General machine shops turn long shafts and rolls with the free end held by the tailstock. A fixed centre rubs in the work, burns its centre hole and has to be greased. These shops need a live revolving lathe centre: a point that turns with the work in a body that stays still in the tailstock quill. It must run true, have no end play that the turner can feel, and survive coolant and chips without being greased by its user.

It fits a Morse taper 3 quill to DIN 228, without tang: 23.825 mm at the gauge line, narrowing 0.0502 mm per mm, with the end of the shank 81 mm behind that line. The tailstock screw ejects the centre by pushing on this end. Work has 60 degree centre holes to DIN 332.

The maker turns and grinds lathe accessories and will sell 5,000 a year. Tooling for one size must pay for itself within two years. One bench fitter assembles the centres, with a press and hand tools and no stock of graded parts.

| Need | Target or limit |
|---|---|
| Heaviest work | 500 kg, half of it on the centre |
| Thrust from the tailstock | 4,000 N |
| Life under both full loads | 2,000 h at 100 rpm |
| Life under a quarter of both loads | 2,000 h at 4,000 rpm |
| Run-out of the point | 0.01 mm at most |
| Tip to gauge line | 90 mm at most |
| Largest diameter | 70 mm at most |
| Point clear of the housing, for the tool | 25 mm at least |
| Mouth of the work's centre hole | up to 20 mm |
| Ejecting force | 3,000 N |
| Mass | 1.2 kg at most |
| Factory cost, bought parts included | 45 euros at most |

# The design

**What the point has to carry**

Half of 500 kg is 250 kg, or 2,450 N across the point. I take it 6 mm behind the tip, where the cone is 7.5 mm across, and assume that heavy work has centre holes at least that large. Thrust adds 4,000 N along the axis. Full load for 2,000 h at 100 rpm is 12 million turns. Positions below are measured from the tip.

**Where the bearings go**

1. **One radial bearing in the head, the other deep in the shank.** The front bearing's centre is at 47 mm and the rear one's at 120 mm, so they are 73 mm apart. Treated as two simple supports, the front carries 2,450 × 114 / 73 = 3,830 N and the rear 1,380 N the other way.

   The alternative keeps both in the head. A 10 mm wide rear bearing behind the thrust bearing moves the tip to 89.5 mm from the gauge line, just inside the limit, but the span is only 27.5 mm. The front load becomes 2,450 × 68.5 / 27.5 = 6,100 N. A 13.5 kN ball bearing then lasts (13.5 / 6.1)³ = 10.8 million turns, short of 12. The longer head also adds up to 0.22 kg, which takes the centre over its mass limit.

2. **A separate thrust bearing.** The front ball bearing could take the thrust as well. With the usual factors its equivalent load is 0.56 × 3,830 + 1.0 × 4,000 = 6,140 N, which gives 10.6 million turns. A 51204 thrust ball bearing, 20 x 40 x 14, has a static rating of 40,500 N and takes the thrust instead. The front bearing is a 6204, 20 x 47 x 14. Both are catalogue sizes, which the 45 euro aim favours over a matched pair of angular contact bearings.

3. **Thrust bypasses the radial balls.** Force runs from the spindle's shoulder through the inner ring, a spacer and the thrust bearing into the head's floor. The outer ring has 4.9 mm of free room behind it, so it cannot take working thrust.

**How much fits inside a Morse 3 shank**

4. **A 12 x 16 x 10 drawn cup needle bearing.** Around its seat the shank wall is still 2.6 mm at the thinnest relief. A 14 x 20 cup with the same relief would leave about 0.6 mm there.

5. **A 17 mm bore and a 16.5 mm stem.** The bore passes the 16 mm cup. The stem leaves 0.25 mm a side and bends about 0.05 mm between its bearings. Its highest bending stress, at its front end, is 1,380 × 51 / 441 = 160 N/mm².

6. **The neck is the limit.** If the body carries the whole moment at the gauge line, it sees 2,450 × 73.5 / 984 = 183 N/mm² in bending, and the thrust adds 4,000 / 219 = 18 N/mm². The fillet into the head, radius 2 mm, concentrates this to an estimated 420 N/mm². The body does not turn, so the weight of the work gives a steady stress and not a reversing one. Case-hardening steel 20MnCr5 gives a tough core there and a hard skin on the taper.

**Taking out end play without shims**

7. **The cap sets the preload.** It screws into the head on M50 x 1, and its spigot bears on the outer ring. That load passes through the balls to the inner ring and closes the thrust stack. The flange stays 0.4 mm clear of the head, or 0.1 mm with the narrowest bearings, so the cap absorbs width tolerances and one spacer size serves every centre. A flange that seats would need graded spacers, which the fitter does not have.

8. **4 N m of torque.** With friction of 0.13 at the thread and the ring, the effective arm is about 6.6 mm, so the cap presses with about 600 N. An estimated 300 N remains under full thrust. Low-strength thread locker holds the setting and seals the thread.

9. **The outer ring must slide.** Its seat is match-ground for 0 to 0.003 mm of play: free enough for the cap to move it, without loosening the point.

10. **The spacer separates moving from still.** The rotating thrust washer is 39.8 mm across and would meet the stationary outer ring, whose bore is 38.2 mm. The 1.5 mm spacer leaves 1.4 mm between them.

**Keeping coolant out and the point true**

11. **Seal in the cap.** A 25 x 40 x 7 FKM seal with a dust lip runs on the spindle's 25 mm cylinder, behind a 0.5 mm gap that holds back chips. The shank bore is blind, so the rear needs no seal. A 6 ml fill of lithium grease is meant to last for life.

12. **Point.** It is 25 mm across and stands 30.1 mm out of the cap. The spindle is through-hardened O1 tool steel, so regrinding never cuts through a case and the needles can run directly on its tail.

13. **Last cut in its own bearings.** Grinding the cone while it turns in the finished centre removes the stacked errors of bearings and seats. The aim is 0.005 mm.

14. **Relieved tail.** The last 6 mm of the shank is 18.5 mm across, 0.6 to 0.8 mm a side below the taper line, so a bruise from the ejecting screw cannot score the socket.

**Making 5,000 a year**

- **Body:** drop forged, turned, case-hardened, blackened and ground. A 50 x 92 mm billet weighs 1.4 kg; 62 mm bar would take 3.0 kg. Over two years that saves about 16 tonnes of steel to set against the dies. Forging asks for round corners and a head that narrows both ways from its widest part. Grinding asks for run-out reliefs and a centre hole in the tail.
- **Spindle:** turned from bar in two holdings, hardened and ground. It needs an undercut at the shoulder, gentle cones between diameters and a centre hole in the tail.
- **Cap:** turned, bored and threaded from C45 bar, blackened, with its face ground. Thread and spigot are cut in one holding so that the spigot presses squarely.
- **Spacer:** parted from 100Cr6 tube, hardened and ground parallel.
- **Bought:** 6204 ball bearing (P5, C3), 51204 thrust bearing, HK1210 needle bearing, shaft seal.

**Assembly**

1. Grease the bearings and press the needle bearing into the shank, with a mandrel that stops on the head's floor.
2. Lay the housing washer and the caged balls on the floor.
3. Press the ball bearing against the spindle's shoulder; add the spacer and the shaft washer.
4. Slide this group in, guiding the tail into the needles.
5. Press the seal into the cap. Pass the cap over a sleeve on the point and tighten it to 4 N m with a friction cup on its bevel, turning the point meanwhile.
6. Run in, grind the point and check its run-out.

**Check against the brief**

| Target | Verdict |
|---|---|
| Morse 3 quill | met: 23.825 mm, 0.0502 per mm, 81 mm |
| 500 kg work, 4,000 N thrust | to be tested; the neck fillet governs |
| 2,000 h at 100 rpm, full loads | to be tested; estimate 16 million turns against 12 |
| 2,000 h at 4,000 rpm, quarter loads | to be tested; estimate 2,000 h at 5,000 rpm |
| Run-out 0.01 mm | to be tested; ground to 0.005 mm |
| Tip to gauge line 90 mm | met: 79.5 mm |
| Diameter 70 mm | met: 60 mm |
| Point clear by 25 mm | met: 30.1 mm |
| Centre holes to 20 mm | met: 25 mm cone |
| Ejecting force 3,000 N | met: 14 N/mm² on the tail's face, 20 N/mm² at the shank's thinnest section |
| Mass 1.2 kg | met: 1,065 g |
| 45 euros | not costed; catalogue bearings, the forging and a single spacer size serve it |
| Tooling paid back in two years | not costed; the steel saved is set against the dies |
| No end play | to be tested; an estimated 300 N of preload remains under full thrust |
| Coolant and chips, no greasing by the user | to be tested |
| No graded parts at the bench | met: one spacer size; the outer ring's seat and the needle race are ground to match their own bearings |

**Trade-offs I accept**

- Under both full loads the point sinks an estimated 0.23 mm, about 0.09 mm of it from the neck. Heavy work must be aligned while loaded.
- Full load and top speed cannot be combined.
- The smooth cap has no spanner holes. Service needs the friction cup, and heat to soften the thread locker.

design.py (build123d, millimetres) builds the pieces and their assembly, and ends with product, the parts list, where each made piece names the folder of its shop programs. Its other words: bodies: what moves as one, the first standing still; joins: how the copies of a body hold; joints: a tree, each at 0 in the pose drawn; order: each copy with the way it comes from, and how far; show: about six seconds of the product at work; stands: false if it is held, hung or bolted down; mounted: what a wall, door or bench holds; part_of: the larger machine; yearly: how many are made in a year; spec: the ratings, loads, sizes and flows of such a product; fills: oil, gas, sand, potting or vacuum in a vessel, not drawn.

FILE: design.py
"""Live lathe centre with three bearings. In each made piece z runs from the point toward the tail."""
from math import radians, sqrt, tan

from build123d import *


LENGTH = 160.5
BODY_AT = 35  # from the tip to the head's mouth
EDGE = 0.2  # broken edges
RUN_OUT = 0.005  # of the point in the finished centre

# Ball bearing 6204, bought
RADIAL_BORE, RADIAL_OD, RADIAL_W = 20, 47, 14
RADIAL_BALL, RADIAL_BALLS, RADIAL_PLAY = 7.9, 8, 0.01
RADIAL_RING, RADIAL_CORNER = 4.4, 1
PRELOAD_SET = 0.1  # the cap pushes the outer ring so far past the inner: 600 N of preload

# Thrust ball bearing 51204, bought
THRUST_BORE = 20  # bore of the shaft washer
THRUST_OD = 40  # outside diameter of the housing washer
THRUST_H = 14  # height
THRUST_HB = 22  # bore of the housing washer, clear of the shaft
THRUST_R = 0.6  # smallest corner radius of the washers
THRUST_BALL = 7.938  # ball diameter
THRUST_N = 10  # balls

# Needle bearing HK1210, bought
NEEDLE_BORE = 12  # shaft diameter, inside the needles
NEEDLE_OD = 16  # outside diameter, once pressed in
NEEDLE_L = 10  # width
NEEDLE_NEEDLE = 1.5  # needle diameter
NEEDLE_N = 22  # needles
NEEDLE_WALL = 0.5  # cup wall

# Shaft seal DIN 3760 AS, bought
SEAL_D = 25  # shaft diameter
SEAL_OD = 40  # outer diameter, of the housing's bore
SEAL_W = 7  # width
SEAL_DUST = 1  # dust lips: 0 for type A, 1 for type AS

# Cap: it is screwed against the ball bearing's outer ring and sets the preload
CAP_FACE_D, CAP_RIM_D, CAP_FLANGE = 51, 55, 4.5
CAP_BORE = 26
CAP_SPIGOT = 5.5
CAP_GAP = 0.4  # the seam: the flange stays clear of the head, by 0.1 with the narrowest bearings
POINT_OUT = BODY_AT - CAP_GAP - CAP_FLANGE  # from the tip to the cap's face
CAP_L = CAP_FLANGE + CAP_SPIGOT
THREAD_D, THREAD_PITCH = 50, 1  # M50 x 1 between cap and head
THREAD_LEAD_IN = 0.8
RELIEF_W, CAP_RELIEF_W, CAP_RELIEF_D = 2, 1.5, 48.4  # run-out grooves
POCKET_DEPTH = SEAL_W + 0.5
LEAD_IN_L, LEAD_IN_RISE = 1, 0.3  # 17 degrees at the seal's pocket

# Spacer: spreads the thrust from the inner ring over the shaft washer
SPACER_BORE, SPACER_OD, SPACER_W = 20.1, 32, 1.5

# Body, outside
BODY_L = LENGTH - BODY_AT
HEAD_D, HEAD_L, HEAD_CONE_L = 60, 39, 17
HEAD_R, CREASE_Z = 9, 32.5  # the rounded back meets the ground cylinder in an edge
BACK_D = HEAD_D - 2 * sqrt(HEAD_R ** 2 - (CREASE_Z + HEAD_R - HEAD_L) ** 2)
NECK_R = 2
MORSE_D, MORSE_TAPER, MORSE_L = 23.825, 0.0502, 81  # Morse taper 3, DIN 228, without tang
GAUGE_Z = BODY_L - MORSE_L
TAIL_D, TAIL_L, TAIL_CHAMFER = 18.5, 6, 0.8
TAPER_END = BODY_L - TAIL_L - TAIL_CHAMFER
CENTRE_D, CENTRE_ANGLE = 4.25, 60  # DIN 332-A 2 x 4.25 in both tails, for turning and grinding
CENTRE_PILOT_D, CENTRE_PILOT_L, DRILL_ANGLE = 2, 4, 140

# Body, inside
THREAD_CORE_D, THREAD_L, THREAD_RELIEF_D = THREAD_D - THREAD_PITCH, 4.5, 50.4
SEAT_D = RADIAL_OD  # match-ground to its outer ring for 0 to 0.003 of play: a push fit that the cap can move
SEAT_START, SEAT_END = THREAD_L + RELIEF_W, 24
SEAT_LEAD_IN = 0.5
SEAT_RELIEF_D = 47.6  # run-out of the grinding wheel
RELIEF_RAMP, BORE_R = 25, 0.6  # angle into the reliefs, and corners that bear the quench
THRUST_ROOM_D = THRUST_OD + 1  # the housing washer centres itself on its balls
RADIAL_Z = CAP_SPIGOT - CAP_GAP - PRELOAD_SET
FLOOR_Z = RADIAL_Z + RADIAL_W + SPACER_W + THRUST_H
SHANK_BORE = 17
NEEDLE_Z = 80  # the needle bearing sits deep in the shank
NEEDLE_SEAT_D = NEEDLE_OD - 0.02  # N6, ground in line with taper and ball bearing's seat: the cup is pressed in
NEEDLE_RELIEF_D, NEEDLE_SEAT_END = 16.3, NEEDLE_Z + NEEDLE_L + RELIEF_W + 0.5  # run-out of the grinding wheel
NEEDLE_SEAT_START, NEEDLE_LEAD_D, NEEDLE_LEAD_L = NEEDLE_Z - 0.5, 16.5, 1  # 15 degree lead-in
SHANK_BORE_END = NEEDLE_SEAT_START - NEEDLE_LEAD_L
PILOT_D, PILOT_END = 15.5, NEEDLE_SEAT_END + 2  # the blind bore ends in the drill's cone

# Spindle
POINT_D, POINT_ANGLE = 25, 60  # for DIN 332 centre holes
TIP_D = 0.6  # a land in place of a needle tip
SHOULDER_Z = BODY_AT + RADIAL_Z
JOURNAL_D, JOURNAL_END = RADIAL_BORE + 0.013, SHOULDER_Z + RADIAL_W  # m5: the inner ring is 0.008 to 0.023 tight
WASHER_SEAT_D, WASHER_SEAT_END = THRUST_BORE, 63  # j6: the shaft washer is pushed on
UNDERCUT_D, UNDERCUT_W, UNDERCUT_RAMP, UNDERCUT_R = 19.4, 2.5, 1, 0.6  # DIN 509 E
RACE_D = NEEDLE_BORE + 0.01  # the needles' circle is 0.016 or more oversize; matched to it for 0.004 to 0.008 of play
RACE_START = BODY_AT + NEEDLE_Z - 2
STEM_D, STEM_START, STEM_END = SHANK_BORE - 0.5, BODY_AT + FLOOR_Z - 0.5, RACE_START - 5  # ground, as thick as the bore allows
RACE_LEAD_L, RACE_LEAD_D = 2, 11
SPINDLE_L = BODY_AT + NEEDLE_SEAT_END + 1  # the race covers the needles wherever the cup sits

UP = (Align.CENTER, Align.CENTER, Align.MIN)


def morse_d(z):
    """The shank's diameter at z from the head's mouth."""
    return MORSE_D - MORSE_TAPER * (z - GAUGE_Z)


def cone_l(d, angle):
    """Length over which a cone of that included angle narrows by d."""
    return d / 2 / tan(radians(angle / 2))


def half(*corners):
    """Corners of a half section, from (diameter, z)."""
    return [(d / 2, z) for d, z in corners]


def relief(bore, d, shoulder):
    """Corners (diameter, z) of a relief that ramps out from a bore to d, ahead of its shoulder."""
    start = shoulder - RELIEF_W
    return [(bore, start), (d, start + cone_l(d - bore, 2 * RELIEF_RAMP)), (d, shoulder)]


def rim(piece, d, z):
    """The circular edge of diameter d at z."""
    circles = piece.edges().filter_by(GeomType.CIRCLE)
    return min(circles, key=lambda e: abs(e.radius - d / 2) + abs(e.arc_center.Z - z))


POINT_L = cone_l(POINT_D - TIP_D, POINT_ANGLE)


def centre_hole(end):
    """Corners of the half section of a centre hole in the face at z = end."""
    return half((0, end), (0, end - CENTRE_PILOT_L - cone_l(CENTRE_PILOT_D, DRILL_ANGLE)), (CENTRE_PILOT_D, end - CENTRE_PILOT_L),
                (CENTRE_PILOT_D, end - cone_l(CENTRE_D - CENTRE_PILOT_D, CENTRE_ANGLE)), (CENTRE_D, end))


def make_body():
    with BuildPart() as body:
        with BuildSketch(Plane.XZ):  # head, shank and relieved tail
            with BuildLine():
                outline = Polyline(*half((BACK_D, HEAD_L), (morse_d(HEAD_L), HEAD_L), (morse_d(TAPER_END), TAPER_END),
                                         (TAIL_D, BODY_L - TAIL_L), (TAIL_D, BODY_L), (0, BODY_L),
                                         (0, 0), (CAP_RIM_D, 0), (HEAD_D, HEAD_CONE_L), (HEAD_D, CREASE_Z)))
                RadiusArc(outline @ 1, outline @ 0, -HEAD_R)
            make_face()
            Polygon(*centre_hole(BODY_L), align=None, mode=Mode.SUBTRACT)
        revolve(axis=Axis.Z)
        fillet(rim(body, morse_d(HEAD_L), HEAD_L), NECK_R)
        chamfer(rim(body, TAIL_D, BODY_L), TAIL_CHAMFER)
        chamfer(rim(body, CAP_RIM_D, 0), EDGE)
        with BuildSketch(Plane.XZ):  # thread, ball bearing's seat, their reliefs, and the thrust bearing's room
            Polygon(*half((0, 0), (THREAD_D, 0), *relief(THREAD_D, THREAD_RELIEF_D, SEAT_START),
                          (SEAT_D, SEAT_START), *relief(SEAT_D, SEAT_RELIEF_D, SEAT_END),
                          (THRUST_ROOM_D, SEAT_END), (THRUST_ROOM_D, FLOOR_Z), (0, FLOOR_Z)), align=None)
        revolve(axis=Axis.Z, mode=Mode.SUBTRACT)
        fillet([rim(body, THREAD_RELIEF_D, SEAT_START), rim(body, SEAT_RELIEF_D, SEAT_END),
                rim(body, THRUST_ROOM_D, FLOOR_Z)], BORE_R)
        chamfer(rim(body, SEAT_D, SEAT_START), SEAT_LEAD_IN)
        for d, depth in ((SHANK_BORE, SHANK_BORE_END), (PILOT_D, PILOT_END)):  # drilled into the shank
            Cylinder(d / 2, depth, align=UP, mode=Mode.SUBTRACT)
            with Locations((0, 0, depth)):
                Cone(d / 2, 0, cone_l(d, DRILL_ANGLE), align=UP, mode=Mode.SUBTRACT)
        with BuildSketch(Plane.XZ):  # needle bearing's seat, with lead-in and relief
            Polygon(*half((0, SHANK_BORE_END), (NEEDLE_LEAD_D, SHANK_BORE_END), (NEEDLE_SEAT_D, NEEDLE_SEAT_START),
                          *relief(NEEDLE_SEAT_D, NEEDLE_RELIEF_D, NEEDLE_SEAT_END), (0, NEEDLE_SEAT_END)), align=None)
        revolve(axis=Axis.Z, mode=Mode.SUBTRACT)
        Cone(THREAD_CORE_D / 2 + THREAD_LEAD_IN, THREAD_CORE_D / 2, THREAD_LEAD_IN, align=UP, mode=Mode.SUBTRACT)
    return body.part


def make_spindle():
    with BuildPart() as spindle:
        with BuildSketch(Plane.XZ):  # point, undercut, journal, stem and needle race
            Polygon(*half((0, 0), (TIP_D, 0), (POINT_D, POINT_L), (POINT_D, SHOULDER_Z),
                          (UNDERCUT_D, SHOULDER_Z), (UNDERCUT_D, SHOULDER_Z + UNDERCUT_W - UNDERCUT_RAMP),
                          (JOURNAL_D, SHOULDER_Z + UNDERCUT_W), (JOURNAL_D, JOURNAL_END),
                          (WASHER_SEAT_D, JOURNAL_END + SPACER_W / 2), (WASHER_SEAT_D, WASHER_SEAT_END),
                          (STEM_D, STEM_START), (STEM_D, STEM_END),
                          (RACE_D, RACE_START), (RACE_D, SPINDLE_L - RACE_LEAD_L),
                          (RACE_LEAD_D, SPINDLE_L), (0, SPINDLE_L)), align=None)
            Polygon(*centre_hole(SPINDLE_L), align=None, mode=Mode.SUBTRACT)
        revolve(axis=Axis.Z)
        fillet(rim(spindle, UNDERCUT_D, SHOULDER_Z), UNDERCUT_R)
    return spindle.part


def make_cap():
    with BuildPart() as cap:
        Cone(CAP_FACE_D / 2, CAP_RIM_D / 2, CAP_FLANGE, align=UP)  # bevelled flange
        chamfer(rim(cap, CAP_RIM_D, CAP_FLANGE), EDGE)
        Cylinder(CAP_RELIEF_D / 2, CAP_L, align=UP)  # spigot, which bears on the outer ring
        with Locations((0, 0, CAP_FLANGE + CAP_RELIEF_W)):
            Cylinder(THREAD_D / 2, CAP_SPIGOT - CAP_RELIEF_W, align=UP)
        chamfer(rim(cap, THREAD_D, CAP_L), THREAD_LEAD_IN)
        Hole(CAP_BORE / 2)
        with Locations((0, 0, CAP_L - POCKET_DEPTH)):  # the seal's pocket, H8
            Cylinder(SEAL_OD / 2, POCKET_DEPTH, align=UP, mode=Mode.SUBTRACT)
        with Locations((0, 0, CAP_L - LEAD_IN_L)):
            Cone(SEAL_OD / 2, SEAL_OD / 2 + LEAD_IN_RISE, LEAD_IN_L, align=UP, mode=Mode.SUBTRACT)
    return cap.part


def make_spacer():
    with BuildPart() as spacer:
        Cylinder(SPACER_OD / 2, SPACER_W, align=UP)
        Hole(SPACER_BORE / 2)
    return spacer.part


RADIAL_PITCH_R = (RADIAL_BORE + RADIAL_OD) / 4


def make_outer_ring():
    with BuildPart() as ring:
        Cylinder(RADIAL_OD / 2, RADIAL_W, align=UP)
        fillet(ring.edges().filter_by(GeomType.CIRCLE), RADIAL_CORNER)
        Hole(RADIAL_OD / 2 - RADIAL_RING)
        with Locations((0, 0, RADIAL_W / 2 - PRELOAD_SET)):  # the groove is drawn just clear of the preloaded balls
            Torus(RADIAL_PITCH_R, RADIAL_BALL / 2 + RADIAL_PLAY, mode=Mode.SUBTRACT)
    return ring.part


def make_inner_ring():
    with BuildPart() as ring:
        Cylinder(RADIAL_BORE / 2 + RADIAL_RING, RADIAL_W, align=UP)
        Hole(RADIAL_BORE / 2)
        fillet([rim(ring, RADIAL_BORE, z) for z in (0, RADIAL_W)], RADIAL_CORNER)
        with Locations((0, 0, RADIAL_W / 2)):  # cage and balls are one with this ring
            Torus(RADIAL_PITCH_R, RADIAL_BALL / 8)
            with PolarLocations(RADIAL_PITCH_R, RADIAL_BALLS):
                Sphere(RADIAL_BALL / 2)
    return ring.part


def thrust_helper(bore, outside):
    with BuildPart() as washer:
        Cylinder(outside / 2, (THRUST_H - 0.55 * THRUST_BALL) / 2, align=(Align.CENTER, Align.CENTER, Align.MIN))
        Cylinder(bore / 2, THRUST_H, mode=Mode.SUBTRACT)
        fillet(washer.edges().filter_by(GeomType.CIRCLE).group_by(Axis.Z)[0], THRUST_R)
        with Locations((0, 0, THRUST_H / 2 + 0.02 * THRUST_BALL - 0.02)):
            Torus((THRUST_BORE + THRUST_OD) / 4, 0.52 * THRUST_BALL, mode=Mode.SUBTRACT)  # the groove that the balls run in
    return washer.part


def make_thrust_housing_washer():
    return thrust_helper(THRUST_HB, THRUST_OD)


def make_thrust_balls():
    with BuildPart() as balls:
        Cylinder((THRUST_BORE + THRUST_OD) / 4 + 0.58 * THRUST_BALL, 0.35 * THRUST_BALL)  # the cage
        Cylinder((THRUST_BORE + THRUST_OD) / 4 - 0.58 * THRUST_BALL, THRUST_H, mode=Mode.SUBTRACT)
        with PolarLocations((THRUST_BORE + THRUST_OD) / 4, THRUST_N):
            Sphere(THRUST_BALL / 2)
    return Pos(0, 0, THRUST_H / 2) * balls.part


def make_thrust_shaft_washer():
    return Location((0, 0, THRUST_H), (180, 0, 0)) * thrust_helper(THRUST_BORE, THRUST_OD - 0.2)


def make_needle_cup():
    with BuildPart() as cup:
        Cylinder(NEEDLE_OD / 2, NEEDLE_L)
        fillet(cup.edges().filter_by(GeomType.CIRCLE), 0.8 * NEEDLE_WALL)  # drawn and rolled over
        Cylinder(NEEDLE_OD / 2 - NEEDLE_WALL, NEEDLE_L - 2 * NEEDLE_WALL, mode=Mode.SUBTRACT)
        Cylinder(NEEDLE_BORE / 2 + 0.2 * NEEDLE_NEEDLE, NEEDLE_L, mode=Mode.SUBTRACT)  # the lips keep the cage in
    return Pos(0, 0, NEEDLE_L / 2) * cup.part


def make_needle_needles():
    middle, room = (NEEDLE_BORE + NEEDLE_NEEDLE) / 2, NEEDLE_L - 2 * NEEDLE_WALL
    with BuildPart() as needles:
        Cylinder(middle + 0.25 * NEEDLE_NEEDLE, room - 0.2)  # the cage
        Cylinder(middle - 0.2 * NEEDLE_NEEDLE, room, mode=Mode.SUBTRACT)
        with PolarLocations(middle, NEEDLE_N):
            Cylinder(NEEDLE_NEEDLE / 2 - 0.01, room - 0.4 * NEEDLE_NEEDLE - 0.6)
    return Pos(0, 0, NEEDLE_L / 2) * needles.part


def make_seal():
    r, h, w = SEAL_D / 2, (SEAL_OD - SEAL_D) / 2, SEAL_W  # h is the room between shaft and housing
    ring = [(0.93, 0), (1, 0.1), (1, 0.9), (0.93, 1), (0.76, 1), (0.72, 0.95), (0.72, 0.28)]
    # the lip touches the shaft at 0.72 of the width: steep (45 deg) on the oil side, shallow (25 deg) on the air side
    lip = [(0.3, 0.28), (0.25, 0.42), (0.3, 0.56), (0.3, 0.76), (0.36, 0.8), (0.36, 0.88), (0.3, 0.95), (0.23, 0.95), (0, 0.72), (0.205, 0.28), (0.22, 0)]
    with BuildPart() as seal:
        with BuildSketch(Plane.XZ):
            with BuildLine():
                Polyline(*[(r + a * h, b * w) for a, b in ring], *[(r + a * w, b * w) for a, b in lip], close=True)
            make_face()
            with Locations((r + 0.34 * w, 0.66 * w)):
                Circle(0.07 * w)  # the garter spring, in its groove, a little to the air side of the edge
            if SEAL_DUST:
                with BuildLine():
                    Polyline(*[(r + a * w, b * w) for a, b in [(0.25, 0.02), (0.25, 0.2), (0, 0.1), (0, 0.04)]], close=True)
                make_face()
        revolve(axis=Axis.Z)
    return seal.part


AXIS_Z = HEAD_D / 2


def on_axis(x, way=1):
    """A place on the centre's axis, x behind the tip."""
    return Location((x, 0, AXIS_Z), (0, 90 * way, 0))


if __name__ == "__main__":
    on_floor = on_axis(BODY_AT + FLOOR_Z, -1)
    assembly = Compound(children=[
        on_axis(BODY_AT) * make_body(),  # Body-1
        on_axis(0) * make_spindle(),  # Spindle-1
        on_axis(POINT_OUT) * make_cap(),  # Cap-1
        on_axis(POINT_OUT + CAP_L - POCKET_DEPTH) * make_seal(),  # Shaft seal-1
        on_axis(SHOULDER_Z + PRELOAD_SET) * make_outer_ring(),  # Ball bearing outer ring-1
        on_axis(SHOULDER_Z) * make_inner_ring(),  # Ball bearing inner ring-1
        on_axis(SHOULDER_Z + RADIAL_W) * make_spacer(),  # Spacer-1
        on_floor * make_thrust_shaft_washer(),  # Thrust bearing shaft washer-1
        on_floor * make_thrust_balls(),  # Thrust bearing balls-1
        on_floor * make_thrust_housing_washer(),  # Thrust bearing housing washer-1
        on_axis(BODY_AT + NEEDLE_Z) * make_needle_cup(),  # Needle bearing cup-1
        on_axis(BODY_AT + NEEDLE_Z) * make_needle_needles(),  # Needle bearing needles-1
    ])

RADIAL = {"bought": "deep groove ball bearing 6204 open, P5, C3, 20 x 47 x 14, 13.5 kN",
          "material": "bearing steel 100Cr6", "finish": "ground steel"}
THRUST = {"bought": "thrust ball bearing 51204, 20 x 40 x 14", "material": "bearing steel 100Cr6", "finish": "ground steel"}
NEEDLE = {"bought": "drawn cup needle bearing HK1210, 12 x 16 x 10", "finish": "bright steel"}
THREAD = {"d": THREAD_D, "pitch": THREAD_PITCH}
FRONT, REAR = [-1, 0, 0], [1, 0, 0]
WORK_AT = [6, 0, AXIS_Z]  # where the work's centre hole bears on the point

product = {
    "name": "Live lathe centre, Morse taper 3",
    "yearly": 5000,
    "pieces": {  # body and cap stay black where they are not ground; each has one finish here
        "Body": {"folder": "body", "material": "case-hardening steel 20MnCr5", "finish": "ground steel",
                 "threads": [{**THREAD, "male": False, "from": [0, 0, 0], "to": [0, 0, THREAD_L]}]},
        "Spindle": {"folder": "spindle", "material": "tool steel O1", "finish": "ground steel"},
        "Cap": {"folder": "cap", "material": "steel C45", "finish": "ground steel",
                "threads": [{**THREAD, "male": True, "from": [0, 0, CAP_FLANGE + CAP_RELIEF_W], "to": [0, 0, CAP_L]}]},
        "Spacer": {"folder": "spacer", "material": "bearing steel 100Cr6", "finish": "ground steel"},
        "Shaft seal": {"bought": "rotary shaft seal 25 x 40 x 7, type AS, FKM", "material": "rubber FKM",
                       "finish": "black rubber", "grams": 12},
        "Ball bearing outer ring": {**RADIAL, "grams": 56},
        "Ball bearing inner ring": {**RADIAL, "grams": 50},
        "Thrust bearing shaft washer": {**THRUST, "grams": 31},
        "Thrust bearing balls": {**THRUST, "grams": 21},
        "Thrust bearing housing washer": {**THRUST, "grams": 31},
        "Needle bearing cup": {**NEEDLE, "material": "case-hardened sheet steel", "grams": 2.5},
        "Needle bearing needles": {**NEEDLE, "material": "bearing steel 100Cr6", "grams": 2.1},
    },
    "bodies": {
        "housing": ["Body-1"],
        "spindle": ["Spindle-1", "Ball bearing inner ring-1", "Spacer-1", "Thrust bearing shaft washer-1",
                    "Thrust bearing balls-1", "Needle bearing needles-1"],  # the cages turn at about half speed
    },
    "joins": [  # the cap's preload runs through outer ring, balls, inner ring, spacer and thrust bearing into the floor
        ["Ball bearing inner ring-1", "Spindle-1", "press"],
        ["Needle bearing cup-1", "Body-1", "press"],
        ["Shaft seal-1", "Cap-1", "press"],  # its rubber case is sold oversize and drawn as fitted
        ["Cap-1", "Body-1", "glue"],  # low-strength thread locker keeps the setting and seals the thread
    ],
    "joints": [{"name": "point", "type": "hinge", "on": "housing", "moves": "spindle",
                "at": [SHOULDER_Z + RADIAL_W / 2, 0, AXIS_Z], "axis": REAR}],
    "order": [
        {"put": ["Body-1"]},
        # packed with 0.5 ml of grease, and pressed to depth by a mandrel that stops on the head's floor
        {"put": ["Needle bearing cup-1", "Needle bearing needles-1"], "from": FRONT, "travel": 105},
        {"put": ["Thrust bearing housing washer-1"], "from": FRONT, "travel": 40},
        {"put": ["Thrust bearing balls-1"], "from": FRONT, "travel": 40},  # packed with 2 ml of grease
        {"group": "spindle", "steps": [
            {"put": ["Spindle-1"]},
            {"put": ["Ball bearing inner ring-1", "Ball bearing outer ring-1"], "from": REAR, "travel": 95},
            {"put": ["Spacer-1"], "from": REAR, "travel": 80},
            {"put": ["Thrust bearing shaft washer-1"], "from": REAR, "travel": 80}]},
        {"put": ["@spindle"], "from": FRONT, "travel": 105},  # 3 ml of grease in the ball bearing, 0.5 between the seal's lips
        {"group": "cap", "steps": [{"put": ["Cap-1"]}, {"put": ["Shaft seal-1"], "from": REAR, "travel": 15}]},
        {"put": ["@cap"], "from": FRONT, "travel": 50},  # over a sleeve on the point; a friction cup tightens it to 4 N m
        # last, the centre is run in and its point is ground to RUN_OUT while it turns in its own bearings
    ],
    "fills": [{"in": "Body-1", "of": "lithium grease KP2K", "litres": 0.006}],  # a third of the free room, for life
    "show": [{"move": {"point": 1440}, "seconds": 6, "steady": True}],
    "stands": False,
    "mounted": ["Body-1"],
    "part_of": "lathe tailstock",
    "spec": {
        "size": [LENGTH, HEAD_D, HEAD_D],
        "grams": 1065,
        "mates": [["Body-1", "MT3 shank"]],
        # the bearings last about 2000 h under both loads at 130 rpm, under half of them at 1000 rpm, under a quarter at 5000
        "loads": [{"on": "Spindle-1", "newtons": 2450, "way": [0, 0, -1], "at": WORK_AT},  # half of a 500 kg workpiece
                  {"on": "Spindle-1", "newtons": 4000, "way": REAR, "at": WORK_AT}],  # the tailstock's thrust
    },
}
